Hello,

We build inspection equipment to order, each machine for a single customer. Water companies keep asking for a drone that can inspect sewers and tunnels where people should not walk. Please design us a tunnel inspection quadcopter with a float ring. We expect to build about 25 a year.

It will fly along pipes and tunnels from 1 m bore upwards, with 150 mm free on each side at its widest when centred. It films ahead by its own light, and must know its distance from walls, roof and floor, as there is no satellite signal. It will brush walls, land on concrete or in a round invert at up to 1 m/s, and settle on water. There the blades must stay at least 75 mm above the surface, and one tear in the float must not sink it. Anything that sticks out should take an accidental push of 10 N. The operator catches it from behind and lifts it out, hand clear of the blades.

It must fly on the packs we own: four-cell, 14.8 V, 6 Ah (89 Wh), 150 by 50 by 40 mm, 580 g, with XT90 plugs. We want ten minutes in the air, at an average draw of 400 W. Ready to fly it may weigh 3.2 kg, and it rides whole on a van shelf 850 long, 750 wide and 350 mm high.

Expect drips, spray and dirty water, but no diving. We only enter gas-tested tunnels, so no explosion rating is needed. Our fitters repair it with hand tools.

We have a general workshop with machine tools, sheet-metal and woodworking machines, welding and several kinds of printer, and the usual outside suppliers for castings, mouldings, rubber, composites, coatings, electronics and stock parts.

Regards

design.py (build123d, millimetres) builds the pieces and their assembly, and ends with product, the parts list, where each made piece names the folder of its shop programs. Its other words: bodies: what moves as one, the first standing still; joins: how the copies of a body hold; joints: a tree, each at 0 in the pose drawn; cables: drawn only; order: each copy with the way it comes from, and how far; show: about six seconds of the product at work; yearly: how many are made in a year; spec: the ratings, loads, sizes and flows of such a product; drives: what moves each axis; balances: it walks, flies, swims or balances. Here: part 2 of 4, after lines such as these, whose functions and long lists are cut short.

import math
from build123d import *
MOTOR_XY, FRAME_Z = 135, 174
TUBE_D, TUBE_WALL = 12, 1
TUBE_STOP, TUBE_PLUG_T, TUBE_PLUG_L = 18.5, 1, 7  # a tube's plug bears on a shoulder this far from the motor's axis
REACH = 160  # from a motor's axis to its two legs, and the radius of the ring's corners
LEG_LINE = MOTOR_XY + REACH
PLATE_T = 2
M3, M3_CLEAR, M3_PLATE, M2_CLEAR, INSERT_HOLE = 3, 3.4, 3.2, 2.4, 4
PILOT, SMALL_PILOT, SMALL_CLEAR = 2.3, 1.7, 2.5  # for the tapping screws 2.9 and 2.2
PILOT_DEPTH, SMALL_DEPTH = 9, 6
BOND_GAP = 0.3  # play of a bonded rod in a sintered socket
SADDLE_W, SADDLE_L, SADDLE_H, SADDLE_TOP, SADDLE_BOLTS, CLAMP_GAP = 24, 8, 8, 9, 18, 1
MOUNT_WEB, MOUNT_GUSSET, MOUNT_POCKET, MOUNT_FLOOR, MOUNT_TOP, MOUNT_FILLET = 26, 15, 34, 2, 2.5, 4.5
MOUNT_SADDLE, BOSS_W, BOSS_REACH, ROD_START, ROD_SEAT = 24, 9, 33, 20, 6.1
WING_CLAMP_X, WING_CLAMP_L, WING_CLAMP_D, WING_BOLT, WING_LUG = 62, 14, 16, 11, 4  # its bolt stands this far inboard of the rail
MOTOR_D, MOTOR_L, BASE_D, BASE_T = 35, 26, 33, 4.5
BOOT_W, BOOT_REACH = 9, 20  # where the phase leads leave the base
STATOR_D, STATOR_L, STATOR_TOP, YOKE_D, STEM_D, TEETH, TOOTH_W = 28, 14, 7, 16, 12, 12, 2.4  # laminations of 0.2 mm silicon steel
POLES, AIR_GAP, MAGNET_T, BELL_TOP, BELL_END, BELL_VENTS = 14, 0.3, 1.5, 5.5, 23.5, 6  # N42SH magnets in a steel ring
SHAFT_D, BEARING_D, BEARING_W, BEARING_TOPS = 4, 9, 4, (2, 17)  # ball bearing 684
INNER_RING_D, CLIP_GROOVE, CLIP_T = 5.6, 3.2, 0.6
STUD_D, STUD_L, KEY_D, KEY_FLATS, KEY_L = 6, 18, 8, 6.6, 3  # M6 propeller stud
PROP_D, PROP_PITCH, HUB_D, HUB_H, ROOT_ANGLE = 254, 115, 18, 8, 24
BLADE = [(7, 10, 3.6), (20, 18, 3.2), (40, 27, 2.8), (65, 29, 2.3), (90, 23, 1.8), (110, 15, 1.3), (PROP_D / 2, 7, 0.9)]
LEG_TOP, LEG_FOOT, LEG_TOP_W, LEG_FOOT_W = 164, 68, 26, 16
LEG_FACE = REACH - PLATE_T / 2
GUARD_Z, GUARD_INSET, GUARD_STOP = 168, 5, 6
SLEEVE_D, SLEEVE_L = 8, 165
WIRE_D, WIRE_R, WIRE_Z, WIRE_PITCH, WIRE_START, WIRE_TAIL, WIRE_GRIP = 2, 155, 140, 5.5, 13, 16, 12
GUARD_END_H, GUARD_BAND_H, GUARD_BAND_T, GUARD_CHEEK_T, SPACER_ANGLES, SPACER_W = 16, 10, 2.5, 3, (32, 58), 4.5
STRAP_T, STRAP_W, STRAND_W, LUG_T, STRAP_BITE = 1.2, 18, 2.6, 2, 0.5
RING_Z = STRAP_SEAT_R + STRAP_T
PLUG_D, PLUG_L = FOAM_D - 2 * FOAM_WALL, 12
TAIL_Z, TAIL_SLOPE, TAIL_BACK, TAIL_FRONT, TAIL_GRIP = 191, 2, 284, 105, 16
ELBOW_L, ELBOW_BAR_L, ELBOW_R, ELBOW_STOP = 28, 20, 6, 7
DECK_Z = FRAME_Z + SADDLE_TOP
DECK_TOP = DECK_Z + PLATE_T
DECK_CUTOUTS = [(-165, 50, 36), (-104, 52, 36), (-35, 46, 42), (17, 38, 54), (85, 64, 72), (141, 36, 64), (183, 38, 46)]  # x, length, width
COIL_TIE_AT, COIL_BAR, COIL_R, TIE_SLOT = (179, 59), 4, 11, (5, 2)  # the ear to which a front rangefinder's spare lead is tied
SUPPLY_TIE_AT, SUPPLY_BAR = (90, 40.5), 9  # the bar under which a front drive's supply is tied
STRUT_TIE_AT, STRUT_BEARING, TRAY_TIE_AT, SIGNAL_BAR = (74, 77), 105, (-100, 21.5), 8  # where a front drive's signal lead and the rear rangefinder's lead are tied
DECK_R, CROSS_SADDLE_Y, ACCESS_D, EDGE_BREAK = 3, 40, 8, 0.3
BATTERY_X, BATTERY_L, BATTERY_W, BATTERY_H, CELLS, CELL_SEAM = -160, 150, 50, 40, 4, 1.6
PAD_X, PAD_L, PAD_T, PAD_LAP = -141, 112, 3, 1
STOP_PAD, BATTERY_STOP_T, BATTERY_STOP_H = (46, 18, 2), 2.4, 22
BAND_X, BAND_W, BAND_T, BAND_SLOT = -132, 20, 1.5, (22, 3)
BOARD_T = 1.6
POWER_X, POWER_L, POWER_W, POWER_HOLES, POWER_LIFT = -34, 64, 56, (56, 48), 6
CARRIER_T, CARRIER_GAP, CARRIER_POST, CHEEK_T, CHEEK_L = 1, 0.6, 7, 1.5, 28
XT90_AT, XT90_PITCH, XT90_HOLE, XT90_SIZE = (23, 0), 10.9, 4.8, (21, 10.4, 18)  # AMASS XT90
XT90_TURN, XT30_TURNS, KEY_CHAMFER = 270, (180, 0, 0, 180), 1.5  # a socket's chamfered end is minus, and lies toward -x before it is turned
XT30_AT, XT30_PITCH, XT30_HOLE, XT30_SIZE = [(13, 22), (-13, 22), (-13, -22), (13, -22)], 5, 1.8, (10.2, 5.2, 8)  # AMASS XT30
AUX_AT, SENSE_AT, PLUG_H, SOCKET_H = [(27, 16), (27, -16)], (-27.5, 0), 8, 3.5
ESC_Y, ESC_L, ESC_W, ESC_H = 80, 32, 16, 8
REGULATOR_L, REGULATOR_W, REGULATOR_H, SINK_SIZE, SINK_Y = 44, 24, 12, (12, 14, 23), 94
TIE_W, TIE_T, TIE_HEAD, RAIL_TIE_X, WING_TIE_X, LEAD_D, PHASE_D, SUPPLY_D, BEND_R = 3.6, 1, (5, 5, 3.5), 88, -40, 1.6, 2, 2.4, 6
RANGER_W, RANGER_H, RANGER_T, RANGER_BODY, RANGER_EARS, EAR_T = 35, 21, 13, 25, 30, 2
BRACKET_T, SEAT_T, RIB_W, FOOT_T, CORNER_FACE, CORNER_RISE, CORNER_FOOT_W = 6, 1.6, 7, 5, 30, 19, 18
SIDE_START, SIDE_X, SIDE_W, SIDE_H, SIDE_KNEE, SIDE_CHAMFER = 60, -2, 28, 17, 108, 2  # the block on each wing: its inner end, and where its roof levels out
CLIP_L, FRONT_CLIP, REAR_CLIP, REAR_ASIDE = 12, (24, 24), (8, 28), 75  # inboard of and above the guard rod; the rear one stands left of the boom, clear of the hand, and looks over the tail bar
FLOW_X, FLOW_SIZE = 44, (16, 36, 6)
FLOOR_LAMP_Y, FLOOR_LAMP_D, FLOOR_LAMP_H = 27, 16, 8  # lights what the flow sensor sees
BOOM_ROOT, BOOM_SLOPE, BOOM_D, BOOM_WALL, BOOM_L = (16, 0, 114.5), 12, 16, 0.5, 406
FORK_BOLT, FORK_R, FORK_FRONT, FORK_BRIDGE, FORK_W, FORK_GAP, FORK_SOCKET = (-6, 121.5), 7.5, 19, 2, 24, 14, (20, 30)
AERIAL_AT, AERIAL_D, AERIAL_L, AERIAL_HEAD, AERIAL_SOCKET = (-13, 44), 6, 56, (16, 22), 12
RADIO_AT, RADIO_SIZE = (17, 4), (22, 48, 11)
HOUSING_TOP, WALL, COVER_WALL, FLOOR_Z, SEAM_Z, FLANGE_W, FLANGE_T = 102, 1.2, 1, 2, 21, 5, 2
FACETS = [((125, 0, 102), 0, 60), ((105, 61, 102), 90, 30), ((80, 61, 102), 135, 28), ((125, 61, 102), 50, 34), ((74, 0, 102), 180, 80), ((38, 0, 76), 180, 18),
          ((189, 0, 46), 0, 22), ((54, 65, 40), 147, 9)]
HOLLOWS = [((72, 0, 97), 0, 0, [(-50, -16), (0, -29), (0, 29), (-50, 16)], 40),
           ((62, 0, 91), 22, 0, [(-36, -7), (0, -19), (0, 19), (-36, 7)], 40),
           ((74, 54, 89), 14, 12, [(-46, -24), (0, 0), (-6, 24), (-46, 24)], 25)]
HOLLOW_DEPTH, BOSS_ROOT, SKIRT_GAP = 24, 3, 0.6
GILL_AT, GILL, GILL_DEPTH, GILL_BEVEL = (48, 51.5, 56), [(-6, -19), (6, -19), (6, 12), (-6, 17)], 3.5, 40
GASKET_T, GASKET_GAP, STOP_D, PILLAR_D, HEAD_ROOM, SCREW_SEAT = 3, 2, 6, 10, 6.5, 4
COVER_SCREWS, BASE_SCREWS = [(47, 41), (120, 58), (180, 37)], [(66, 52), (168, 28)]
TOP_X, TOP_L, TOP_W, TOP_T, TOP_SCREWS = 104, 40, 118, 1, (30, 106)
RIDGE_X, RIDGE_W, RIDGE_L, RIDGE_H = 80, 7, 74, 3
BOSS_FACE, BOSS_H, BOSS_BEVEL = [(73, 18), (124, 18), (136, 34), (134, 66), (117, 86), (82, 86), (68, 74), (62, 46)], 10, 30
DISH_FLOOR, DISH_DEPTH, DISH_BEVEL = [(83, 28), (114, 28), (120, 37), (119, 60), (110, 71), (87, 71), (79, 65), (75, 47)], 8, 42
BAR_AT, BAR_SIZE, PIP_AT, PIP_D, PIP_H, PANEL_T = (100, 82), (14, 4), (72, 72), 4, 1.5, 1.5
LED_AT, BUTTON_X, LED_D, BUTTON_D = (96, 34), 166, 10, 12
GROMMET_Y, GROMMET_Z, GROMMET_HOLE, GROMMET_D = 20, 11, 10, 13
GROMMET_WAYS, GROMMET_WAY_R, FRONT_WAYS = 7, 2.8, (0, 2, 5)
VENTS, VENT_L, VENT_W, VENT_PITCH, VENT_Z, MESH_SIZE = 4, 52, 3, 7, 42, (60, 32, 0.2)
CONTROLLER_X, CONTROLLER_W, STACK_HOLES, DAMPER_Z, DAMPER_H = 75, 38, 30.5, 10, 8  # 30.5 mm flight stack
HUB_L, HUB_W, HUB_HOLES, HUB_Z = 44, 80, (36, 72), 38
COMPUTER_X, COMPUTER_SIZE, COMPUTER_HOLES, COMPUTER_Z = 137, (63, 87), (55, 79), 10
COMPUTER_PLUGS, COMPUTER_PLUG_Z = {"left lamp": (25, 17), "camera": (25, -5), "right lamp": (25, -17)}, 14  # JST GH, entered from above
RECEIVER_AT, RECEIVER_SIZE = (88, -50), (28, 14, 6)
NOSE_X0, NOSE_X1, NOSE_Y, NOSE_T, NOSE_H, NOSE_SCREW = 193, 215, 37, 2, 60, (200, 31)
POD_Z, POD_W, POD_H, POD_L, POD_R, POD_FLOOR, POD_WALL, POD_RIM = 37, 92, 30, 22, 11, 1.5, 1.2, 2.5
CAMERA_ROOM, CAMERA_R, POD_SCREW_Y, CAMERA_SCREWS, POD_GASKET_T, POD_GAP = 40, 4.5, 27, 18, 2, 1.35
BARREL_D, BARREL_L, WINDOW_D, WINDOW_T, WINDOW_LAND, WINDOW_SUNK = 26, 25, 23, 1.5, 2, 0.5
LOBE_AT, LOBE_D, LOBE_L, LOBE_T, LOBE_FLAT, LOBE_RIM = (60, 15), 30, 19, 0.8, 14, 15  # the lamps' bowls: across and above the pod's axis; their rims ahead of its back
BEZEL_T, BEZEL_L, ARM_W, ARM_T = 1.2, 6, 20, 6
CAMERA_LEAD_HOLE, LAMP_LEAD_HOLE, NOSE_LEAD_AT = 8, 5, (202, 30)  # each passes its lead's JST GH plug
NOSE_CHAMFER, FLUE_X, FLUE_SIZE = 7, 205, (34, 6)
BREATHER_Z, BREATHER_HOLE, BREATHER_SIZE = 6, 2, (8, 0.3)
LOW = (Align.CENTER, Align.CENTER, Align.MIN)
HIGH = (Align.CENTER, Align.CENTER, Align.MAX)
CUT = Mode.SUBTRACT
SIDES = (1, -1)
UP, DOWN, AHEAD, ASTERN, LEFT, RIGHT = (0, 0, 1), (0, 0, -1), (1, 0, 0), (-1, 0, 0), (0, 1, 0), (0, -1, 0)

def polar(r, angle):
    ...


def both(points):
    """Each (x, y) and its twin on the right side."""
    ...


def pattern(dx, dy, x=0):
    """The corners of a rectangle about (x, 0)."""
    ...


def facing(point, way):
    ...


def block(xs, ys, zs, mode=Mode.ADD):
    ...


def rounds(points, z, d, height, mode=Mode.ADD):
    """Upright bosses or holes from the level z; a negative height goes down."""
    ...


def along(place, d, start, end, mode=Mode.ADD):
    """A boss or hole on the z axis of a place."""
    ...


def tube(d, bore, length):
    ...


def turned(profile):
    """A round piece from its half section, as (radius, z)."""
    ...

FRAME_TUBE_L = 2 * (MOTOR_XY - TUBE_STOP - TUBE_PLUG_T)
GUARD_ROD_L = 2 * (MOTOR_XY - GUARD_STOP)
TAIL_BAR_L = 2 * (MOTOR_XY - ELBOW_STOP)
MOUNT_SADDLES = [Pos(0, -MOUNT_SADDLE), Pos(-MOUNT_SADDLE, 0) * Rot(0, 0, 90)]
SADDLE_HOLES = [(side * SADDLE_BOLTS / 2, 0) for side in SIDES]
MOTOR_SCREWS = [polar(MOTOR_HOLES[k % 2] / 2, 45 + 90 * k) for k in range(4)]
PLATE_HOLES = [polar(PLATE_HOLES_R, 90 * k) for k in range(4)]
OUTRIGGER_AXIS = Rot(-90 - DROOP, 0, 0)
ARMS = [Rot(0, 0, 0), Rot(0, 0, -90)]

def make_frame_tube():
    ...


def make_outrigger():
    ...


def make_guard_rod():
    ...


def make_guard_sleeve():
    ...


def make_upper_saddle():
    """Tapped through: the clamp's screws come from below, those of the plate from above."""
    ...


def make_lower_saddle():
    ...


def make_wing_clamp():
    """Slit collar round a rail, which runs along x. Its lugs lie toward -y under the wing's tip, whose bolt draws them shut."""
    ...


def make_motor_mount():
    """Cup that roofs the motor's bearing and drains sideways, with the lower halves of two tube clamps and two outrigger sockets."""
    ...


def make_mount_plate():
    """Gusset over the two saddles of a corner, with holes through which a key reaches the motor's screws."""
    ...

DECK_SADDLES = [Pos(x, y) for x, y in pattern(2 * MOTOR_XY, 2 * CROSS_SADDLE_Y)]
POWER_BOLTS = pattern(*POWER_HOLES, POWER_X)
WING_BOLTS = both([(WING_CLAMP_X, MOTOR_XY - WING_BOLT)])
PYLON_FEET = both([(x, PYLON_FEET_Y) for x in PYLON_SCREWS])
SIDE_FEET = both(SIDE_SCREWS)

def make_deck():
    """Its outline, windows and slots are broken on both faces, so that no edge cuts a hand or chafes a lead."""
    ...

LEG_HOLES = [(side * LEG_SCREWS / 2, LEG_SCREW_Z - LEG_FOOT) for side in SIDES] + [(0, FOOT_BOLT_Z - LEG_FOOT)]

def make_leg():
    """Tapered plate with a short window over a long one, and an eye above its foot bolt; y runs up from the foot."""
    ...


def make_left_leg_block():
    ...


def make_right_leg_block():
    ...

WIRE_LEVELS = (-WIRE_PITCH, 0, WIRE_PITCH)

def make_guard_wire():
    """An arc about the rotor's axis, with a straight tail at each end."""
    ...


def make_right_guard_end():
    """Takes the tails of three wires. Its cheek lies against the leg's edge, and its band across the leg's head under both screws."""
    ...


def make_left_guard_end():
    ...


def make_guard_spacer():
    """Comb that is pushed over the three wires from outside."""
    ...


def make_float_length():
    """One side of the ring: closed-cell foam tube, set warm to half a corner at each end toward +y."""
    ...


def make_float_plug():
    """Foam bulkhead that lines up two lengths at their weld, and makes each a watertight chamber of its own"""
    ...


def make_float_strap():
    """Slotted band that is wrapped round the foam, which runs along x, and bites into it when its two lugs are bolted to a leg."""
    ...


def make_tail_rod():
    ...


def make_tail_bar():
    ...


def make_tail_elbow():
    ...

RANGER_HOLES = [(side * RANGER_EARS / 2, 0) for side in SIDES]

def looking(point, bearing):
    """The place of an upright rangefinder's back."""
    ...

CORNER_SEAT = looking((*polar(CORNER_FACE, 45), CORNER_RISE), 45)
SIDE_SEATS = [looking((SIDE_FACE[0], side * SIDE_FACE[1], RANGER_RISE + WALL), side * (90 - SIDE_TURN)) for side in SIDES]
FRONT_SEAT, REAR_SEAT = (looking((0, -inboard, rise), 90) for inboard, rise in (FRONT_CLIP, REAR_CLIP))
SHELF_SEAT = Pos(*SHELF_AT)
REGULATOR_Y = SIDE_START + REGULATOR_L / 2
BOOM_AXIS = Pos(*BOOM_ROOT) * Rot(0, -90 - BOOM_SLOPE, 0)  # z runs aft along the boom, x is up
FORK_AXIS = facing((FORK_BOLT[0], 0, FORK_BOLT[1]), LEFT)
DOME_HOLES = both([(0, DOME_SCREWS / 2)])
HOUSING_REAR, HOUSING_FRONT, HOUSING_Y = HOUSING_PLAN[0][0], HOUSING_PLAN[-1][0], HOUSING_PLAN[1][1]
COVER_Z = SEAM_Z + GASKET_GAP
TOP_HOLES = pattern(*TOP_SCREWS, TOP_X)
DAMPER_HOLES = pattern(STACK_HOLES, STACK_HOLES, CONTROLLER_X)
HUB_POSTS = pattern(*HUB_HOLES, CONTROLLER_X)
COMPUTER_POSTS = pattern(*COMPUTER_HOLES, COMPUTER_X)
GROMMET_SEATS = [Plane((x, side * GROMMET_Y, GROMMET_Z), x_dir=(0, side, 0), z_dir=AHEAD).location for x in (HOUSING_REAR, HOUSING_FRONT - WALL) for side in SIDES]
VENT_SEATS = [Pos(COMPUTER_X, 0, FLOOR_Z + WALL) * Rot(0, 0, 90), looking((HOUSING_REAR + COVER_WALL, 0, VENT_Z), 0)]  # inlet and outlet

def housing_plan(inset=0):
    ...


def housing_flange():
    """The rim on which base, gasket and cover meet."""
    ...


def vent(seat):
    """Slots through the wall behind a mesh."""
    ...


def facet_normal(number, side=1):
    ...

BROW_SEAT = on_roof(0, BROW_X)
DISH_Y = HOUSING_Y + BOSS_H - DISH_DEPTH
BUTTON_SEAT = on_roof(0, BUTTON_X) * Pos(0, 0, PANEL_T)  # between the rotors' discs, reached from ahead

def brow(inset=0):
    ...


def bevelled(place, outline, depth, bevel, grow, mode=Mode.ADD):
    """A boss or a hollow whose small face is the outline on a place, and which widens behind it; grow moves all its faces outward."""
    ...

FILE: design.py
def faceted_body(wall):
    """The cover's outside, or with a wall the room in it. Its right half is cut and then mirrored."""
    with BuildPart() as body:
        with BuildSketch(Plane.XY.offset(COVER_Z)):
            add(housing_plan(wall))
        extrude(amount=HOUSING_TOP - wall - COVER_Z)
        for number, ((x, y, z), _, _) in enumerate(FACETS):
            split(bisect_by=Plane((x, -y, z), z_dir=facet_normal(number, -1)).offset(-wall), keep=Keep.BOTTOM)
        for (x, y, z), aft, outward, outline, bevel in HOLLOWS:
            bevelled(Pos(x, -y, z) * Rot(0, -aft, 0) * Rot(180 + outward, 0, 0), outline, HOLLOW_DEPTH, bevel, wall, CUT)
        x, y, z = GILL_AT
        normal = facet_normal(7, -1)
        bevelled(Plane((x, -y, z), x_dir=normal.cross(Vector(UP)), z_dir=-normal).offset(GILL_DEPTH).location, GILL, 2 * GILL_DEPTH, GILL_BEVEL, wall, CUT)
        bevelled(Plane.XZ.offset(HOUSING_Y + BOSS_H).location, BOSS_FACE, BOSS_H + BOSS_ROOT - wall, BOSS_BEVEL, -wall)
        bevelled(Plane((0, -DISH_Y, 0), x_dir=ASTERN, z_dir=LEFT).location, [(-x, z) for x, z in DISH_FLOOR[::-1]], DISH_DEPTH + 1, DISH_BEVEL, wall, CUT)
        split(bisect_by=Plane.XZ, keep=Keep.TOP)
        mirror(about=Plane.XZ)
    return body.part


def make_housing_cover():
    """Faceted shell. Two buttresses flank the stepped hollow in its back; each side's boss hangs over the seam as a drip skirt."""
    with BuildPart() as room:
        add(faceted_body(COVER_WALL))
        block((0, 2 * HOUSING_FRONT), (-2 * HOUSING_Y, 2 * HOUSING_Y), (COVER_Z, COVER_Z + FLANGE_T), CUT)
    with BuildPart() as cover:
        add(faceted_body(0))
        for side in SIDES:
            with BuildSketch(Plane.XZ.offset(side * (HOUSING_Y + BOSS_H))):
                with Locations(BAR_AT):
                    SlotOverall(*BAR_SIZE)
                with Locations(PIP_AT):
                    Circle(PIP_D / 2)
            extrude(amount=side * PIP_H)
        with BuildSketch(Plane(BROW_SEAT)):
            add(brow())
        extrude(amount=PANEL_T, taper=35)
        with BuildSketch(Plane.XY.offset(HOUSING_TOP)):
            with Locations((RIDGE_X, 0)):
                Rectangle(RIDGE_W, RIDGE_L)
        extrude(amount=RIDGE_H, taper=35)
        add(room.part, mode=CUT)
        with BuildSketch(Plane(BROW_SEAT).offset(-COVER_WALL)):
            add(brow(2 * COVER_WALL))
        extrude(amount=PANEL_T, mode=CUT)
        with BuildSketch(Plane.XY.offset(COVER_Z)):
            add(housing_plan(FLANGE_W))
        extrude(amount=FLANGE_T, mode=CUT)
        block((HOUSING_REAR, HOUSING_FRONT), (-HOUSING_Y - SKIRT_GAP, HOUSING_Y + SKIRT_GAP), (0, COVER_Z), CUT)
        rounds(both(COVER_SCREWS), COVER_Z, PILLAR_D, SMALL_DEPTH + WALL)
        rounds(both(COVER_SCREWS), COVER_Z, INSERT_HOLE, SMALL_DEPTH, CUT)
        rounds(TOP_HOLES, HOUSING_TOP - COVER_WALL, 3 * PILOT, -PILOT_DEPTH - 1)
        rounds(TOP_HOLES, HOUSING_TOP, PILOT, -PILOT_DEPTH - 1, CUT)
        vent(VENT_SEATS[1])
        along(facing((LED_AT[0], -DISH_Y, LED_AT[1]), RIGHT), LED_D + BOND_GAP, -COVER_WALL, 0, CUT)
        along(BUTTON_SEAT, BUTTON_D + BOND_GAP, -2 * WALL, WALL, CUT)
    return cover.part


def make_housing_base():
    """Tray with the posts of all boards; those of the computer also stand on the deck"""
    floor = FLOOR_Z + WALL
    with BuildPart() as base:
        with BuildSketch(Plane.XY.offset(FLOOR_Z)):
            add(housing_plan())
        extrude(amount=SEAM_Z - FLOOR_Z)
        with BuildSketch(Plane.XY.offset(floor)):
            add(housing_plan(WALL))
        extrude(amount=SEAM_Z, mode=CUT)
        with BuildSketch(Plane.XY.offset(SEAM_Z)):
            add(housing_flange())
        extrude(amount=-FLANGE_T)
        rounds(both(COVER_SCREWS), FLOOR_Z, PILLAR_D, SEAM_Z - FLOOR_Z)
        rounds(both(COVER_SCREWS), SEAM_Z, STOP_D, GASKET_GAP)
        rounds(both(COVER_SCREWS), FLOOR_Z, M3_CLEAR, COVER_Z, CUT)
        rounds(both(COVER_SCREWS), FLOOR_Z, HEAD_ROOM, COVER_Z - SCREW_SEAT - FLOOR_Z, CUT)
        rounds(both(BASE_SCREWS), 0, ACCESS_D, PILOT_DEPTH + 1)
        rounds(both(BASE_SCREWS), 0, PILOT, PILOT_DEPTH, CUT)
        rounds(DAMPER_HOLES, floor, 2 * INSERT_HOLE, DAMPER_Z - floor)
        rounds(DAMPER_HOLES, floor, INSERT_HOLE, DAMPER_Z, CUT)
        rounds(HUB_POSTS, floor, 2.6 * PILOT, HUB_Z - floor)
        rounds(HUB_POSTS, HUB_Z, PILOT, -PILOT_DEPTH - 1, CUT)
        rounds(COMPUTER_POSTS, 0, 3.5 * SMALL_PILOT, COMPUTER_Z)
        rounds(COMPUTER_POSTS, COMPUTER_Z, SMALL_PILOT, -SMALL_DEPTH, CUT)
        for seat in GROMMET_SEATS:
            along(seat, GROMMET_HOLE, 0, WALL, CUT)
        vent(VENT_SEATS[0])
    return base.part


def make_housing_gasket():
    with BuildPart() as gasket:
        with BuildSketch():
            add(housing_flange())
            with Locations(*both(COVER_SCREWS)):
                Circle((STOP_D + 0.5) / 2, mode=CUT)
        extrude(amount=GASKET_T)
    return gasket.part


def make_top_plate():
    """Stiffens the cover's roof, which is closed under it."""
    with BuildPart() as plate:
        with BuildSketch() as outline:
            Rectangle(TOP_L, TOP_W)
            chamfer(outline.vertices(), 4)
        extrude(amount=TOP_T)
        rounds(pattern(*TOP_SCREWS), 0, M3_CLEAR, TOP_T, CUT)
    return plate.part


# ---------------------------------------------------------------- camera pod: x runs across the robot, z forward
POD_HOLES = [(side * POD_SCREW_Y, 0) for side in SIDES]
CAMERA_HOLES = [(side * CAMERA_SCREWS / 2, 0) for side in SIDES]
LOBES = [(side * LOBE_AT[0], LOBE_AT[1]) for side in SIDES]
BREATHER_SEAT = facing((0, -POD_H / 2, BREATHER_Z), (0, -1, 0))
POD_PLACE = looking((NOSE_X1, 0, POD_Z), 0)


def make_camera_pod():
    """Round-nosed bar with the camera's barrel, and at each end an arm that rises to a lamp's bezel. Two stops, behind z = 0, set the squeeze of its gasket; it breathes through a membrane."""
    lip, bore = LOBE_RIM + WINDOW_T, LOBE_D + BOND_GAP
    with BuildPart() as room:
        with BuildSketch(Plane.XY.offset(POD_FLOOR)):
            SlotOverall(POD_W - 2 * POD_WALL, POD_H - 2 * POD_WALL)
        extrude(amount=POD_L - POD_WALL - POD_FLOOR)
        fillet(room.edges().group_by(Axis.Z)[-1], POD_R - POD_WALL)
    with BuildPart() as pod:
        with BuildSketch():
            SlotOverall(POD_W, POD_H)
        extrude(amount=POD_L)
        fillet(pod.edges().group_by(Axis.Z)[-1], POD_R)
        rounds([(0, 0)], 0, BARREL_D, BARREL_L)
        with BuildSketch(Plane.XY.offset(lip - ARM_T)):
            for side, lobe in zip(SIDES, LOBES):
                root = Vector(side * (POD_W - POD_H) / 2, 0)
                SlotCenterPoint((root + Vector(lobe)) / 2, lobe, ARM_W)
        extrude(amount=ARM_T)
        rounds(LOBES, lip + BEZEL_T, bore + 2 * BEZEL_T, -BEZEL_L - BEZEL_T)
        add(room.part, mode=CUT)
        with BuildSketch():
            RectangleRounded(CAMERA_ROOM, POD_H - 2 * POD_RIM, CAMERA_R)
        extrude(amount=POD_FLOOR, mode=CUT)
        rounds(LOBES, 0, bore, lip, CUT)
        rounds(LOBES, lip, LOBE_D - 2 * WINDOW_LAND, BEZEL_T, CUT)
        rounds([(0, 0)], POD_FLOOR, WINDOW_D - 2 * WINDOW_LAND, BARREL_L, CUT)
        rounds([(0, 0)], BARREL_L, WINDOW_D + BOND_GAP, -WINDOW_T - WINDOW_SUNK, CUT)
        along(BREATHER_SEAT, BREATHER_HOLE, -POD_WALL, 0, CUT)
        rounds(POD_HOLES, -POD_GAP, STOP_D, PILOT_DEPTH + 3)
        rounds(POD_HOLES, -POD_GAP, PILOT, PILOT_DEPTH + 2.5, CUT)
    return pod.part


def make_pod_gasket():
    with BuildPart() as gasket:
        with BuildSketch():
            SlotOverall(2 * NOSE_Y, POD_H)
            RectangleRounded(CAMERA_ROOM, POD_H - 2 * POD_RIM, CAMERA_R, mode=CUT)
        extrude(amount=POD_GASKET_T)
        rounds(POD_HOLES, 0, STOP_D + 0.5, POD_GASKET_T, CUT)
    return gasket.part


def pane(d):
    with BuildPart() as part:
        rounds([(0, 0)], 0, d, WINDOW_T)
    return part.part


def make_window():
    return pane(WINDOW_D)


def make_lamp_window():
    return pane(LOBE_D)


def bowl_section(wall=0):
    """Half of the inside of a lamp's bowl, or with a wall of its outside: a flat seat at z = 0, a sphere, and a straight rim."""
    r = LOBE_D / 2 - LOBE_T
    centre = math.sqrt(r ** 2 - (LOBE_FLAT / 2) ** 2)
    with BuildSketch() as half:
        with Locations((0, centre)):
            Circle(r + wall)
            Rectangle(2 * (r + wall), LOBE_L, align=(Align.CENTER, Align.MIN))
        with Locations((0, -wall)):
            Rectangle(LOBE_D, LOBE_L - LOBE_T + wall, align=(Align.MIN, Align.MIN), mode=Mode.INTERSECT)
        fillet(half.vertices().group_by(Axis.Y)[0].sort_by(Axis.X)[-1], 3 + wall)
    return half.sketch


def make_lamp_bowl():
    """Spun lobe that houses a lamp and sheds its heat; the lamp covers its lead's hole."""
    with BuildPart() as bowl:
        with BuildSketch(Plane.XZ):
            add(bowl_section(LOBE_T))
            add(bowl_section(), mode=CUT)
        revolve(axis=Axis.Z)
        rounds([(0, 0)], 0, LAMP_LEAD_HOLE, -LOBE_T, CUT)
    return bowl.part


def make_nose():
    """Cowl between housing and camera pod; its front wall carries the camera, whose lead's hole is filled with silicone. Air enters below and leaves by a slot in the roof."""
    chin, brow, foot = POD_Z - POD_H / 2, POD_Z + POD_H / 2 + 1, NOSE_SCREW[0] + 7
    with BuildPart() as room:
        with BuildSketch(Plane.XZ):
            Polygon((NOSE_X0, 0), (NOSE_X1, 0), (NOSE_X1, chin), (NOSE_X1 - NOSE_T, chin), (NOSE_X1 - NOSE_T, brow - WALL), (NOSE_X0, NOSE_H - NOSE_T), align=None)
        extrude(amount=NOSE_Y - NOSE_T, both=True)
        chamfer([edge for edge in room.edges().filter_by(Plane.XZ) if edge.center().Z > brow], NOSE_CHAMFER - 1)
    with BuildPart() as nose:
        with BuildSketch(Plane.XZ):
            Polygon((NOSE_X0, 0), (foot, 0), (NOSE_X1, chin), (NOSE_X1, brow), (NOSE_X0, NOSE_H), align=None)
        extrude(amount=NOSE_Y, both=True)
        chamfer([edge for edge in nose.edges().filter_by(Plane.XZ) if edge.center().Z > brow], NOSE_CHAMFER)
        add(room.part, mode=CUT)
        for side in SIDES:
            block((NOSE_X0, foot), (side * (NOSE_SCREW[1] - 4), side * NOSE_Y), (0, PILOT_DEPTH))
        rounds(both([NOSE_SCREW]), 0, PILOT, PILOT_DEPTH, CUT)
        with Locations(POD_PLACE):
            for holes, d in ((POD_HOLES, M3_CLEAR), (CAMERA_HOLES, M2_CLEAR), ([(0, 0)], CAMERA_LEAD_HOLE)):
                rounds(holes, 0, d, -NOSE_T, CUT)
        along(facing((NOSE_LEAD_AT[0], 0, NOSE_LEAD_AT[1]), LEFT), CAMERA_LEAD_HOLE, -NOSE_Y, NOSE_Y, CUT)
        with BuildSketch(Plane.XY.offset(POD_Z)):
            with Locations((FLUE_X, 0)):
                SlotOverall(*FLUE_SIZE, rotation=90)
        extrude(amount=NOSE_H, mode=CUT)
    return nose.part


# ---------------------------------------------------------------- boards and battery pad
def board(length, width, holes):
    with BuildPart() as part:
        with BuildSketch():
            RectangleRounded(length, width, DECK_R)
        extrude(amount=BOARD_T)
        rounds(pattern(*holes), 0, M3_PLATE, BOARD_T, CUT)
    return part.part


XT90_PINS, XT30_PINS = ([(side * pitch / 2, 0) for side in SIDES] for pitch in (XT90_PITCH, XT30_PITCH))
XT90_SEAT = Pos(*XT90_AT) * Rot(0, 0, XT90_TURN)
XT30_SEATS = [Pos(*point) * Rot(0, 0, turn) for point, turn in zip(XT30_AT, XT30_TURNS)]
BATTERY_FRONT = BATTERY_X + BATTERY_L / 2


def make_power_board():
    with BuildPart() as part:
        add(board(POWER_L, POWER_W, POWER_HOLES))
        for seats, pins, d in (([XT90_SEAT], XT90_PINS, XT90_HOLE), (XT30_SEATS, XT30_PINS, XT30_HOLE)):
            with Locations(*seats):
                rounds(pins, 0, d, BOARD_T, CUT)
    return part.part


def make_board_carrier():
    """Posts and spray floor under the power board, and the wall that stops the battery"""
    rear, half = BATTERY_FRONT + STOP_PAD[2], POWER_W / 2 + CARRIER_GAP
    with BuildPart() as carrier:
        block((rear, POWER_X + POWER_L / 2), (-half, half), (0, CARRIER_T))
        block((rear, rear + BATTERY_STOP_T), (-half, half), (0, BATTERY_STOP_H))
        for side in SIDES:
            with BuildSketch(Plane.XZ.offset(-side * half)):
                Polygon((rear, 0), (rear + CHEEK_L, 0), (rear + CHEEK_L, CARRIER_T), (rear + BATTERY_STOP_T, BATTERY_STOP_H), (rear, BATTERY_STOP_H), align=None)
            extrude(amount=CHEEK_T, dir=(0, side, 0))
            block((rear, POWER_X - POWER_HOLES[0] / 2), (side * (POWER_HOLES[1] - CARRIER_POST) / 2, side * half), (0, POWER_LIFT))
        rounds(POWER_BOLTS, 0, CARRIER_POST, POWER_LIFT)
        rounds(POWER_BOLTS, 0, M3_CLEAR, POWER_LIFT, CUT)
    return carrier.part


def make_stop_pad():
    with BuildPart() as pad:
        with BuildSketch():
            RectangleRounded(*STOP_PAD[:2], DECK_R)
        extrude(amount=STOP_PAD[2])
    return pad.part


def make_hub_board():
    return board(HUB_L, HUB_W, HUB_HOLES)


def make_battery_pad():
    """Covers all of the deck that lies under the pack; x is the deck's."""
    with BuildPart() as pad:
        with BuildSketch():
            with Locations((PAD_X, 0)):
                RectangleRounded(PAD_L, BATTERY_W, DECK_R / 2)
            for x, length, width in DECK_CUTOUTS[:2]:
                with Locations((x, 0)):
                    RectangleRounded(length - 2 * PAD_LAP, width - 2 * PAD_LAP, 2 * DECK_R, mode=CUT)
        extrude(amount=PAD_T)
    return pad.part


# ---------------------------------------------------------------- bought: the motor, hanging from z = 0
def make_motor_base():
    stem_end = BEARING_TOPS[1] + BEARING_W
    with BuildPart() as base:
        rounds([(0, 0)], 0, BASE_D, -BASE_T)
        chamfer(base.edges().sort_by(Axis.Z)[-1], 1)
        block((-BOOT_W / 2, BOOT_W / 2), (-BOOT_REACH, 0), (-BASE_T, -1))
        rounds([(0, 0)], 0, STEM_D, -stem_end)
        rounds([(0, 0)], 0, BEARING_D - 1, -stem_end, CUT)
        rounds([(0, 0)], 0, BEARING_D, -BEARING_TOPS[0] - BEARING_W, CUT)
        rounds([(0, 0)], -stem_end, BEARING_D, BEARING_W, CUT)
        rounds(MOTOR_SCREWS, 0, M3, -BASE_T, CUT)
    return base.part


def make_motor_stator():
    shoe = STATOR_D / 2 - 1
    with BuildPart() as stator:
        with BuildSketch(Plane.XY.offset(-STATOR_TOP)):
            Circle(STATOR_D / 2)
            Circle(shoe, mode=CUT)
            with PolarLocations(shoe, TEETH, 180 / TEETH):
                Rectangle(4, 1.6, mode=CUT)
            with PolarLocations((YOKE_D + STATOR_D) / 4 - 0.5, TEETH):
                Rectangle((STATOR_D - YOKE_D) / 2, TOOTH_W)
            Circle(YOKE_D / 2)
            Circle(STEM_D / 2, mode=CUT)
        extrude(amount=-STATOR_L)
    return stator.part


def make_motor_winding():
    inner, outer, turn = YOKE_D / 2 + 0.3, STATOR_D / 2 - 1.3, 2
    with BuildPart() as winding:
        with Locations((0, 0, -STATOR_TOP - STATOR_L / 2)), PolarLocations((inner + outer) / 2, TEETH):
            Box(outer - inner, TOOTH_W + 2, STATOR_L + 2 * turn)
            Box(outer - inner, TOOTH_W, STATOR_L, mode=CUT)
        with BuildSketch(Plane.XY.offset(turn - STATOR_TOP)):
            Circle(inner + 1.5)
            Circle(inner + 0.5, mode=CUT)
        extrude(amount=-1)
    return winding.part


def make_motor_magnets():
    inner = STATOR_D / 2 + AIR_GAP
    with BuildPart() as magnets:
        with BuildSketch(Plane.XY.offset(-STATOR_TOP)):
            Circle(inner + MAGNET_T)
            Circle(inner, mode=CUT)
            with PolarLocations(inner, POLES):
                Rectangle(1.5 * MAGNET_T, 1.2, mode=CUT)
        extrude(amount=-STATOR_L)
    return magnets.part


def make_motor_bell():
    r, bore, hub = MOTOR_D / 2, STATOR_D / 2 + AIR_GAP + MAGNET_T, BEARING_TOPS[1] + BEARING_W
    with BuildPart() as bell:
        add(turned([(bore, -BELL_TOP), (bore, -BELL_END), (INNER_RING_D / 2, -BELL_END), (INNER_RING_D / 2, -hub), (SHAFT_D / 2, -hub), (SHAFT_D / 2, -MOTOR_L), (HUB_D / 2, -MOTOR_L),
                    (r, -BELL_END - 1), (r, -BELL_TOP)]))
        rounds([polar(MOTOR_D / 3 + 0.5, 360 * k / BELL_VENTS) for k in range(BELL_VENTS)], -BELL_END, 6, -MOTOR_L, CUT)
    return bell.part


def make_motor_shaft():
    r, groove, top = SHAFT_D / 2, CLIP_GROOVE / 2, -BEARING_TOPS[0]
    with BuildPart() as shaft:
        add(turned([(0, 0), (0, -MOTOR_L - STUD_L), (STUD_D / 2, -MOTOR_L - STUD_L), (STUD_D / 2, -MOTOR_L - KEY_L), (KEY_D / 2, -MOTOR_L - KEY_L), (KEY_D / 2, -MOTOR_L), (r, -MOTOR_L),
                    (r, top), (groove, top), (groove, top + CLIP_T + 0.05), (r, top + CLIP_T + 0.05), (r, 0)]))
        for side in SIDES:
            block((-KEY_D, KEY_D), (side * KEY_FLATS / 2, side * KEY_D), (-MOTOR_L, -MOTOR_L - KEY_L), CUT)
    return shaft.part


def make_motor_clip():
    with BuildPart() as clip:
        add(tube(7, CLIP_GROOVE, CLIP_T))
        block((0, 4), (-1.3, 1.3), (0, CLIP_T), CUT)
    return clip.part


# The balls and shields are left out
def make_bearing_outer_ring():
    return tube(BEARING_D, INNER_RING_D + 0.4, BEARING_W)


def make_bearing_inner_ring():
    return tube(INNER_RING_D, SHAFT_D, BEARING_W)


def propeller(hand):
    """Two blades that lift when they turn anticlockwise from above (hand 1) or clockwise (hand -1). The hub's top is z = 0."""
    with BuildPart() as blade:
        for r, chord, thick in BLADE:
            angle = min(math.degrees(math.atan(PROP_PITCH / (2 * math.pi * r))), ROOT_ANGLE)
            with BuildSketch(Plane((r, 0, -HUB_H / 2), x_dir=(0, *polar(1, hand * angle)), z_dir=AHEAD)):
                with BuildLine():
                    foil = [(-0.55, 0), (-0.2, 0.5), (0.2, 0.7), (0.45, 0), (0.25, -0.3), (-0.15, -0.2), (-0.55, -0.15)]
                    edge = Spline(*[(hand * u * chord, v * thick) for u, v in foil])
                    Line(edge @ 1, edge @ 0)
                make_face()
        loft()
    with BuildPart() as prop:
        rounds([(0, 0)], 0, HUB_D, -HUB_H)
        with PolarLocations(0, 2):
            add(blade.part)
        rounds([(0, 0)], 0, STUD_D + 0.1, -HUB_H, CUT)
        with BuildSketch():
            Circle((KEY_D + 0.1) / 2)
            Rectangle(2 * KEY_D, KEY_FLATS + 0.1, mode=Mode.INTERSECT)
        extrude(amount=-KEY_L - 0.5, mode=CUT)
    return prop.part


def make_anticlockwise_propeller():
    return propeller(1)


def make_clockwise_propeller():
    return propeller(-1)


# ---------------------------------------------------------------- bought: electrics
def case(length, width, height, edge):
    with BuildPart() as part:
        Box(length, width, height, align=LOW)
        fillet(part.edges(), edge)
    return part.part


def make_battery():
    with BuildPart() as battery:
        add(case(BATTERY_L, BATTERY_W, BATTERY_H, 3))
        for k in range(1, CELLS):
            along(facing((0, BATTERY_W * (k / CELLS - 0.5), BATTERY_H), AHEAD), CELL_SEAM, -BATTERY_L / 2, BATTERY_L / 2, CUT)
        block((BATTERY_L / 2, BATTERY_L / 2 + 5), (-19, -7), (BATTERY_H - 12, BATTERY_H - 6))  # balance plug
    return battery.part


def make_battery_strap():
    """Round battery, pad and deck; z = 0 is the deck's underside."""
    height = PLATE_T + PAD_T + BATTERY_H
    with BuildPart() as strap:
        with BuildSketch(Plane.YZ):
            with Locations((0, height / 2)):
                RectangleRounded(BATTERY_W + 2 * BAND_T, height + 2 * BAND_T, 2 * BAND_T)
                Rectangle(BATTERY_W, height, mode=CUT)
        extrude(amount=BAND_W / 2, both=True)
    return strap.part


def connector(size, plug, pins=(), hole=0):
    """A socket's shroud, keyed by the chamfers at its minus end, or the plug that goes into it, both from the board's face."""
    x, y, height = size
    with BuildPart() as part:
        with BuildSketch(Plane.XY.offset(height if plug else 0)) as shell:
            Rectangle(x, y)
            chamfer(shell.vertices().group_by(Axis.X)[0], KEY_CHAMFER)
        extrude(amount=PLUG_H if plug else height)
        wall = 1 - 0.02 * plug
        block((wall - x / 2, x / 2 - wall), (wall - y / 2, y / 2 - wall), (height / 2, height), Mode.ADD if plug else CUT)
        if pins:
            rounds(pins, 0, hole - BOND_GAP, -BOARD_T - 1)
    return part.part


def make_battery_socket():
    return connector(XT90_SIZE, False, XT90_PINS, XT90_HOLE)


def make_battery_plug():
    return connector(XT90_SIZE, True)


def make_drive_socket():
    return connector(XT30_SIZE, False, XT30_PINS, XT30_HOLE)


def make_drive_plug():
    return connector(XT30_SIZE, True)


def make_speed_controller():
    return case(ESC_W, ESC_L, ESC_H, 2)


def make_controller_sink():
    """Hangs under a rear speed controller, which the carbon deck does not cool."""
    with BuildPart() as sink:
        Box(ESC_W - 4, ESC_L - 4, 6, align=HIGH)
        with Locations((0, 0, -1.5)), GridLocations(3.4, 0, 3, 1):
            Box(2, ESC_L, 6, align=HIGH, mode=CUT)
    return sink.part


def make_regulator():
    with BuildPart() as regulator:
        add(case(REGULATOR_W, REGULATOR_L, REGULATOR_H, 2))
        with BuildSketch():
            with Locations((0, SINK_Y - REGULATOR_Y)):
                RectangleRounded(*SINK_SIZE[:2], 1)
        extrude(amount=SINK_SIZE[2])
    return regulator.part


def make_video_radio():
    x, y, z = RADIO_SIZE
    with BuildPart() as radio:
        add(case(x, y, z, 1))
        with Locations((0, 0, z)), GridLocations(0, 5, 1, 7):
            Box(x, 2, 4, mode=CUT)
    return radio.part


def make_aerial():
    with BuildPart() as aerial:
        rounds([(0, 0)], AERIAL_L, AERIAL_HEAD[0], -AERIAL_HEAD[1])
        fillet(aerial.edges().filter_by(GeomType.CIRCLE), AERIAL_D / 1.5)
        rounds([(0, 0)], 0, AERIAL_D, AERIAL_L - 1)
    return aerial.part


def make_receiver():
    return case(*RECEIVER_SIZE, 1)


def make_flow_sensor():
    x, y, z = FLOW_SIZE
    with BuildPart() as sensor:
        add(case(x, y, z, 1))
        rounds(both([(0, y / 4)]), z, x / 2, 3)
    return sensor.part

def make_floor_lamp():
    r = FLOOR_LAMP_D / 2
    return turned([(0, 0), (r, 0), (r, FLOOR_LAMP_H), (r - 1, FLOOR_LAMP_H), (r / 3, FLOOR_LAMP_H / 2), (0, FLOOR_LAMP_H / 2 + 1)])


def make_rangefinder():
    with BuildPart() as sensor:
        with BuildSketch():
            RectangleRounded(RANGER_W, RANGER_H, 5)
        extrude(amount=EAR_T)
        with BuildSketch():
            RectangleRounded(RANGER_BODY, RANGER_H, 3)
        extrude(amount=RANGER_T)
        rounds([(side * RANGER_BODY / 4, 0) for side in SIDES], RANGER_T, 10, -1.5, CUT)
        rounds(RANGER_HOLES, 0, SMALL_CLEAR, EAR_T, CUT)
    return sensor.part


def make_flight_controller():
    with BuildPart() as controller:
        add(board(CONTROLLER_W, CONTROLLER_W, (STACK_HOLES, STACK_HOLES)))
        block((-7, 7), (-7, 7), (BOARD_T, BOARD_T + 1.5))
        with Locations((0, 0, BOARD_T)), PolarLocations(CONTROLLER_W / 2 - 2.5, 4):
            Box(5, 20, 4, align=LOW)
    return controller.part


def make_damper():
    """Rubber bobbin with an M3 stud below and a nut above."""
    return turned([(0, -4), (M3 / 2, -4), (M3 / 2, 0), (3.5, 0), (3.5, DAMPER_H), (M3 / 2, DAMPER_H), (M3 / 2, DAMPER_H - 5.5), (0, DAMPER_H - 5.5)])


def make_computer():
    """Carrier board with its sockets, and the module under a finned sink and a guarded fan."""
    x, y = COMPUTER_SIZE
    with BuildPart() as computer:
        Box(x, y, BOARD_T, align=LOW)
        rounds(pattern(*COMPUTER_HOLES), 0, SMALL_CLEAR, BOARD_T, CUT)
        block((x / 2 - 14, x / 2), (-30, 30), (BOARD_T, COMPUTER_PLUG_Z - SOCKET_H))
        with Locations(*[(*plug, COMPUTER_PLUG_Z) for plug in COMPUTER_PLUGS.values()]):
            Box(4.3, 8.3, SOCKET_H, align=HIGH)
        block((-x / 2, 8 - x / 2), (-30, 30), (BOARD_T, 8))
        block((-22, 16), (-32, 32), (BOARD_T, 24))
        with Locations((-3, 0, 24)), GridLocations(4, 0, 9, 1):
            Box(2, y, 12, align=HIGH, mode=CUT)
        block((-21, 15), (-18, 18), (24, 32))
        rounds([(-3, 0)], 25, 33, 7, CUT)
        rounds([(-3, 0)], 25, 14, 6)
        with Locations((-3, 0, 32)), PolarLocations(0, 6, angular_range=180):
            Box(34, 1.2, 1, align=HIGH)
    return computer.part


def make_camera():
    with BuildPart() as camera:
        add(case(30, 22, 8, 1))
        rounds([(0, 0)], 8, 12, 8)  # M12 x 0.5 lens
        rounds([(0, 0)], 16, 15, 4)
        rounds([(0, 0)], 20, 10, -1, CUT)
        rounds(CAMERA_HOLES, 0, 2, 5, CUT)
    return camera.part


def make_lamp():
    return turned([(0, 0), (6, 0), (6, 4), (13, 15), (13, 17.5), (11.5, 17.5), (4, 8), (0, 9)])


def make_status_led():
    with BuildPart() as led:
        rounds([(0, 0)], 0, LED_D, 11)
        fillet(led.edges().sort_by(Axis.Z)[-1], 0.48 * LED_D)
        rounds([(0, 0)], 0, LED_D + 1, 1)
        block((-1.5, 1.5), (-0.25, 0.25), (-4, 0))
    return led.part


def make_arming_button():
    r = BUTTON_D / 2
    with BuildPart() as button:
        add(turned([(0, -14), (r, -14), (r, 0), (r + 1.5, 0), (r + 1, 2), (r - 2, 2), (r - 2, 4), (0, 4)]))
        block((-3, 3), (-0.3, 0.3), (-19, -14))
    return button.part


def make_button_nut():
    with BuildPart() as nut:
        with BuildSketch():
            RegularPolygon(BUTTON_D / 2 + 1, 6, major_radius=False)
            Circle(BUTTON_D / 2, mode=CUT)
        extrude(amount=2)
    return nut.part


def grommet(ways):
    """Slit seal that grips each lead in a hole of its own, drawn as fitted."""
    neck, lip = GROMMET_HOLE / 2, GROMMET_D / 2
    with BuildPart() as seal:
        add(turned([(0, -1.5), (lip, -1.5), (lip, 0), (neck, 0), (neck, WALL), (lip, WALL), (lip, WALL + 1.5), (0, WALL + 1.5)]))
        rounds([polar(GROMMET_WAY_R, 360 * k / GROMMET_WAYS) for k in ways], -1.5, LEAD_D, WALL + 3, CUT)
    return seal.part


def make_vent_mesh():
    with BuildPart() as mesh:
        Box(*MESH_SIZE, align=LOW)
    return mesh.part


def make_pod_breather():
    with BuildPart() as breather:
        rounds([(0, 0)], 0, *BREATHER_SIZE)
    return breather.part


def make_tube_plug():
    rib, core = TUBE_D / 2 - TUBE_WALL + 0.02, TUBE_D / 2 - TUBE_WALL - 1
    return turned([(0, -TUBE_PLUG_T), (TUBE_D / 2 - 0.1, -TUBE_PLUG_T), (TUBE_D / 2 - 0.1, 0), (rib, 0), (rib, TUBE_PLUG_L - 1), (rib - 0.5, TUBE_PLUG_L), (core, TUBE_PLUG_L), (core, 0), (0, 0)])


def cable_tie(width, depth):
    """Round a frame tube along y, and round what lies under it."""
    with BuildPart() as tie:
        with BuildSketch(Plane.XZ):
            for grow, mode in ((TIE_T, Mode.ADD), (0, CUT)):
                r, half = TUBE_D / 2 + grow, width / 2 + grow
                with BuildLine():
                    CenterArc((0, 0), r, 0, 180)
                    Polyline((-r, 0), (-max(half, r), -TUBE_D / 2), (-half, -r - depth), (half, -r - depth), (max(half, r), -TUBE_D / 2), (r, 0))
                make_face(mode=mode)
        extrude(amount=TIE_W / 2, both=True)
        with Locations((0, 0, TUBE_D / 2)):
            Box(*TIE_HEAD, align=LOW)
    return tie.part


def make_controller_tie():
    return cable_tie(ESC_W, ESC_H)


def make_rail_tie():
    return cable_tie(3 * (PHASE_D + BOND_GAP), PHASE_D + BOND_GAP)


def deck_tie(bar, depth):
    """Round a bar of the deck that runs along x, and round the leads that lie on its face z = 0."""
    with BuildPart() as tie:
        with BuildSketch(Plane.YZ):
            with Locations((0, (depth - PLATE_T) / 2)):
                RectangleRounded(bar + 2 * TIE_T, depth + PLATE_T + 2 * TIE_T, TIE_T)
                Rectangle(bar, depth + PLATE_T, mode=CUT)
        extrude(amount=TIE_W / 2, both=True)
        with Locations((0, 0, depth)):
            Box(*TIE_HEAD, align=LOW)
        with Locations((0, 0, depth + TIE_T)):
            Box(TIE_W, TIE_HEAD[1], 1.5 * TIE_T, align=LOW, mode=CUT)
    return tie.part


def make_coil_tie():
    return deck_tie(COIL_BAR, LEAD_D + BOND_GAP)


def make_supply_tie():
    return deck_tie(SUPPLY_BAR, SUPPLY_D + BOND_GAP)


def make_signal_tie():
    return deck_tie(SIGNAL_BAR, LEAD_D + BOND_GAP)


# ---------------------------------------------------------------- bought: fasteners
def button_screw(length):
    """ISO 7380 M3."""
    with BuildPart() as screw:
        with BuildSketch(Plane.XZ):
            with BuildLine():
                Polyline((1.15, 1.65), (0, 1.65), (0, -length), (1.15, -length), (1.5, 0.35 - length), (1.5, 0), (2.85, 0), (2.85, 0.25))
                ThreePointArc((2.85, 0.25), (2.15, 1.1), (1.15, 1.65))
            make_face()
        revolve(axis=Axis.Z)
        with BuildSketch(Plane.XY.offset(0.6)):
            RegularPolygon(1, 6, major_radius=False)
        extrude(amount=2, mode=CUT)
    return screw.part


def tapping_screw(d, length, head_d, head_h):
    with BuildPart() as screw:
        add(turned([(0, -length), (0.1 * d, -length), (d / 2, 0.8 * d - length), (d / 2, 0), (head_d / 2, 0), (head_d / 2, 0.55 * head_h), (head_d / 3, head_h), (0, head_h)]))
        with Locations((0, 0, head_h)), PolarLocations(0, 2, angular_range=180):
            Box(d, d / 4, head_h, mode=CUT)
    return screw.part


def make_camera_screw():
    with BuildPart() as screw:
        add(turned([(0, -5), (1, -5), (1, 0), (1.9, 0), (1.9, 2), (0, 2)]))
        with BuildSketch(Plane.XY.offset(0.9)):
            RegularPolygon(0.75, 6, major_radius=False)
        extrude(amount=2, mode=CUT)
    return screw.part


def lock_nut(d, flats, hex_h, height):
    """ISO 10511."""
    with BuildPart() as nut:
        with BuildSketch():
            RegularPolygon(flats / 2, 6, major_radius=False)
        extrude(amount=hex_h)
        rounds([(0, 0)], hex_h, 0.94 * flats, height - hex_h)
        rounds([(0, 0)], 0, d, height, CUT)
    return nut.part


def make_insert():
    return turned([(M3 / 2, -4), (INSERT_HOLE / 2, -4), (INSERT_HOLE / 2, 0), (M3 / 2, 0)])


# ---------------------------------------------------------------- places
# Corners run front left, rear left, rear right, front right; sides run left, rear, right, front.
QUARTERS = [Rot(0, 0, 90 * k) for k in range(4)]
CORNERS = [quarter * Pos(MOTOR_XY, MOTOR_XY, FRAME_Z) for quarter in QUARTERS]
FRONT = (0, 3)
ON_DECK, FLIP = Pos(0, 0, DECK_TOP), Rot(180, 0, 0)
ALONG_X = Rot(0, 90, 0)

TUBE_PLUGS = [quarter * facing((side * FRAME_TUBE_L / 2, MOTOR_XY, FRAME_Z), (-side, 0, 0)) for quarter in QUARTERS for side in SIDES]
MOTORS = [Pos(corner.position) * Pos(0, 0, -SADDLE_H) * Rot(0, 0, turn) for corner, turn in zip(CORNERS, (0, 90, 90, 180))]  # leads toward the controller
BEARINGS = [motor * Pos(0, 0, -top - BEARING_W) for motor in MOTORS for top in BEARING_TOPS]
ROTORS = [Pos(motor.position) * Rot(0, 0, 90) for motor in MOTORS]
PROPS = [rotor * Pos(0, 0, -MOTOR_L) for rotor in ROTORS]
PLATES = [corner * Pos(0, 0, SADDLE_TOP) for corner in CORNERS]
SADDLES = [corner * seat for corner in CORNERS for seat in MOUNT_SADDLES] + [Pos(0, 0, FRAME_Z) * seat for seat in DECK_SADDLES]

LEG_FRAMES = [corner * arm * Pos(0, 0, -FRAME_Z) for corner in CORNERS for arm in ARMS]  # on the floor under a motor, y outward
OUTRIGGERS = [corner * arm * OUTRIGGER_AXIS * Pos(0, 0, ROD_START) for corner in CORNERS for arm in ARMS]
BLOCKS = [frame * Pos(0, LEG_FACE, LEG_TOP) for frame in LEG_FRAMES]
LEGS = [frame * looking((0, LEG_FACE, LEG_FOOT), 90) for frame in LEG_FRAMES]
GUARD_LINES = [quarter * Pos(0, MOTOR_XY + LEG_FACE - GUARD_INSET, GUARD_Z) for quarter in QUARTERS]
WIRE_FRAMES = [corner * Pos(0, 0, WIRE_Z - FRAME_Z) for corner in CORNERS]
GUARD_ENDS = [frame * turn for frame in WIRE_FRAMES for turn in (Rot(0, 0, 90), Pos())]
STRAPS = [frame * Pos(0, REACH, RING_Z) for frame in LEG_FRAMES]
FLOATS = [quarter * Rot(0, 0, 180) * Pos(0, -LEG_LINE, RING_Z) for quarter in QUARTERS]
FLOAT_SEAMS = [corner * Rot(0, 0, 45) * Pos(REACH, 0, RING_Z - FRAME_Z) for corner in CORNERS]
WING_CLAMPS = [Pos(WING_CLAMP_X, side * MOTOR_XY, FRAME_Z) * Rot(0, 0, 90 - 90 * side) for side in SIDES]

TAIL = Pos(-MOTOR_XY, 0, TAIL_Z) * Rot(0, -TAIL_SLOPE, 0)
TAIL_CLIPS = [ON_DECK * Pos(-MOTOR_XY, side * MOTOR_XY) for side in SIDES]
TAIL_BAR = TAIL * Pos(-TAIL_BACK, 0) * Rot(-90, 0, 0)
BOOM = ON_DECK * BOOM_AXIS
BOOM_TIP = BOOM * Pos(0, 0, BOOM_L) * FLIP
POD = ON_DECK * POD_PLACE
POWER = ON_DECK * Pos(POWER_X, 0, POWER_LIFT)
HUB = ON_DECK * Pos(CONTROLLER_X, 0, HUB_Z)
BATTERY_SOCKET = POWER * Pos(0, 0, BOARD_T) * XT90_SEAT
DRIVE_SOCKETS = [POWER * Pos(0, 0, BOARD_T) * seat for seat in XT30_SEATS]
HOOD = POD * Pos(0, 0, POD_GAP)
BOWLS = [HOOD * Pos(x, y, LOBE_RIM - LOBE_L + LOBE_T) for x, y in LOBES]
SHELF = ON_DECK * SHELF_SEAT
SIGNS = [(1, 1), (-1, 1), (-1, -1), (1, -1)]
ESC_TIES = [Pos(MOTOR_XY, side * ESC_Y, FRAME_Z) for side in SIDES]
RAIL_TIES = [Pos(sx * RAIL_TIE_X, sy * MOTOR_XY, FRAME_Z) * Rot(0, 0, 90) for sx, sy in SIGNS]
WING_TIES = [Pos(WING_TIE_X, side * MOTOR_XY, FRAME_Z) * Rot(0, 0, 90) for side in SIDES]  # keep the rear phase leads off the rotors
SIGNAL_TIES = [Pos(x, y, DECK_Z) * Rot(0, 0, side * STRUT_BEARING) * FLIP for (x, y), side in zip(both([STRUT_TIE_AT]), SIDES)] + [Pos(*TRAY_TIE_AT, DECK_Z) * FLIP]
# The front controllers hang under the cross tube, the rear ones under the wings, where they balance the battery
ESCS = [Pos(MOTOR_XY, sy * ESC_Y, FRAME_Z - TUBE_D / 2 - ESC_H) if sx > 0 else Pos(SIDE_X, sy * ESC_Y, DECK_Z - ESC_H) for sx, sy in SIGNS]
# Rangefinders: left, right, front left, front right, rear, front, top
RANGERS = [ON_DECK * seat for seat in SIDE_SEATS] + [PLATES[k] * Pos(0, 0, PLATE_T) * CORNER_SEAT for k in FRONT] + [GUARD_LINES[1] * Pos(REAR_ASIDE, 0) * REAR_SEAT, GUARD_LINES[3] * FRONT_SEAT, SHELF]


def spots(place, points, z, turn=Pos()):
    return [place * Pos(x, y, z) * turn for x, y in points]


# A screw's or nut's z points the way it comes from.
MOTOR_SCREW_PLACES = [p for motor in MOTORS for p in spots(motor, MOTOR_SCREWS, MOUNT_FLOOR)]
CLAMP_BOLT_PLACES = [p for seat in SADDLES for p in spots(seat, SADDLE_HOLES, -SADDLE_H, FLIP)]
PLATE_SCREW_PLACES = [p for seat in SADDLES for p in spots(seat, SADDLE_HOLES, SADDLE_TOP + PLATE_T)]
STRAP_BOLT_PLACES = [leg * Pos(*LEG_HOLES[2], PLATE_T + LUG_T) for leg in LEGS]
POWER_BOLT_PLACES = spots(POWER, pattern(*POWER_HOLES), BOARD_T)
WING_BOLT_PLACES = spots(ON_DECK, WING_BOLTS, 0)
FORK_BOLT_PLACES = [ON_DECK * FORK_AXIS * FLIP * Pos(0, 0, FORK_W / 2)]
NUT_PLACES = ([leg * Pos(*LEG_HOLES[2], -LUG_T) * FLIP for leg in LEGS] + spots(ON_DECK, POWER_BOLTS, -PLATE_T, FLIP)
              + [ON_DECK * FORK_AXIS * Pos(0, 0, FORK_W / 2)] + spots(Pos(), WING_BOLTS, FRAME_Z - WING_LUG, FLIP))
LEG_SCREW_PLACES = [p for leg in LEGS for p in spots(leg, LEG_HOLES[:2], PLATE_T + GUARD_BAND_T)]
BODY_SCREW_PLACES = (spots(ON_DECK, PYLON_FEET + both(BASE_SCREWS + [NOSE_SCREW]), -PLATE_T, FLIP) + spots(ON_DECK, HUB_POSTS, HUB_Z + BOARD_T)
                     + spots(ON_DECK, TOP_HOLES, HOUSING_TOP + TOP_T))
BRACKET_SCREW_PLACES = (spots(PLATES[0], PLATE_HOLES[:2], 0, FLIP) + [p for clip in TAIL_CLIPS for p in spots(clip, PLATE_HOLES[1::2], -PLATE_T, FLIP)] + spots(PLATES[3], PLATE_HOLES[:2], 0, FLIP)
                        + spots(ON_DECK, SIDE_FEET, -PLATE_T, FLIP) + spots(ON_DECK, COMPUTER_POSTS, COMPUTER_Z + BOARD_T) + spots(SHELF, DOME_HOLES, -SEAT_T, FLIP))
SENSOR_SCREW_PLACES = [p for ranger in RANGERS for p in spots(ranger, RANGER_HOLES, EAR_T)]
COVER_SCREW_PLACES = spots(ON_DECK, both(COVER_SCREWS), COVER_Z - SCREW_SEAT, FLIP)
POD_SCREW_PLACES = spots(POD, POD_HOLES, -NOSE_T, FLIP)
INSERT_PLACES = spots(ON_DECK, both(COVER_SCREWS), COVER_Z, FLIP) + spots(ON_DECK, DAMPER_HOLES, DAMPER_Z)
CONTROLLER_Z = DAMPER_Z + DAMPER_H
LED = ON_DECK * facing((LED_AT[0], COVER_WALL + 1 - DISH_Y, LED_AT[1]), RIGHT)
BUTTON = ON_DECK * BUTTON_SEAT


def at(places, piece):
    return [place * piece for place in places]


if __name__ == "__main__":
    float_length, regulator = make_float_length(), make_regulator()
    screw_m3x6, screw_m3x12, nut = button_screw(6), button_screw(12), lock_nut(M3, 5.5, 2.4, 4)
    tapping, long_tapping, small_tapping = tapping_screw(2.9, 9.5, 5.5, 2.4), tapping_screw(2.9, 13, 5.5, 2.4), tapping_screw(2.2, 6.5, 4.2, 1.8)
    assembly = Compound(children=[
        *at([q * Pos(-FRAME_TUBE_L / 2, MOTOR_XY, FRAME_Z) * ALONG_X for q in QUARTERS], make_frame_tube()),  # Frame tube
        *at(TUBE_PLUGS, make_tube_plug()),  # Tube plug
        *at(CORNERS, make_motor_mount()),  # Motor mount
        *at(SADDLES, make_upper_saddle()),  # Upper saddle
        *at([seat * FLIP for seat in SADDLES[8:]], make_lower_saddle()),  # Lower saddle
        *at(WING_CLAMPS, make_wing_clamp()),  # Wing clamp
        *at(PLATES, make_mount_plate()),  # Mount plate
        Pos(0, 0, DECK_Z) * make_deck(),  # Deck-1
        *at(OUTRIGGERS, make_outrigger()),  # Outrigger
        *at(BLOCKS[0::2], make_left_leg_block()),  # Left leg block
        *at(BLOCKS[1::2], make_right_leg_block()),  # Right leg block
        *at(LEGS, make_leg()),  # Leg
        *at([line * Pos(-GUARD_ROD_L / 2, 0) * ALONG_X for line in GUARD_LINES], make_guard_rod()),  # Guard rod
        *at([line * Pos(-SLEEVE_L / 2, 0) * ALONG_X for line in GUARD_LINES[0::2]], make_guard_sleeve()),  # Guard sleeve
        *at([frame * Pos(0, 0, z) for frame in WIRE_FRAMES for z in WIRE_LEVELS], make_guard_wire()),  # Guard wire
        *at(GUARD_ENDS[0::2], make_left_guard_end()),  # Left guard end
        *at(GUARD_ENDS[1::2], make_right_guard_end()),  # Right guard end
        *at([frame * Rot(0, 0, a) * Pos(WIRE_R, 0) for frame in WIRE_FRAMES for a in SPACER_ANGLES], make_guard_spacer()),  # Guard spacer
        *at(STRAPS, make_float_strap()),  # Float strap
        *at(FLOATS[0::2], float_length),  # Side float
        FLOATS[1] * float_length,  # Rear float-1
        FLOATS[3] * float_length,  # Front float-1
        *at([seam * facing((0, -PLUG_L / 2, 0), LEFT) for seam in FLOAT_SEAMS], make_float_plug()),  # Float plug
        *at([TAIL * Pos(ELBOW_STOP - TAIL_BACK, side * MOTOR_XY) * ALONG_X for side in SIDES], make_tail_rod()),  # Tail rod
        *at([TAIL * Pos(-TAIL_BACK, MOTOR_XY) * FLIP, TAIL * Pos(-TAIL_BACK, -MOTOR_XY)], make_tail_elbow()),  # Tail elbow
        TAIL_BAR * Pos(0, 0, -TAIL_BAR_L / 2) * make_tail_bar(),  # Tail bar-1
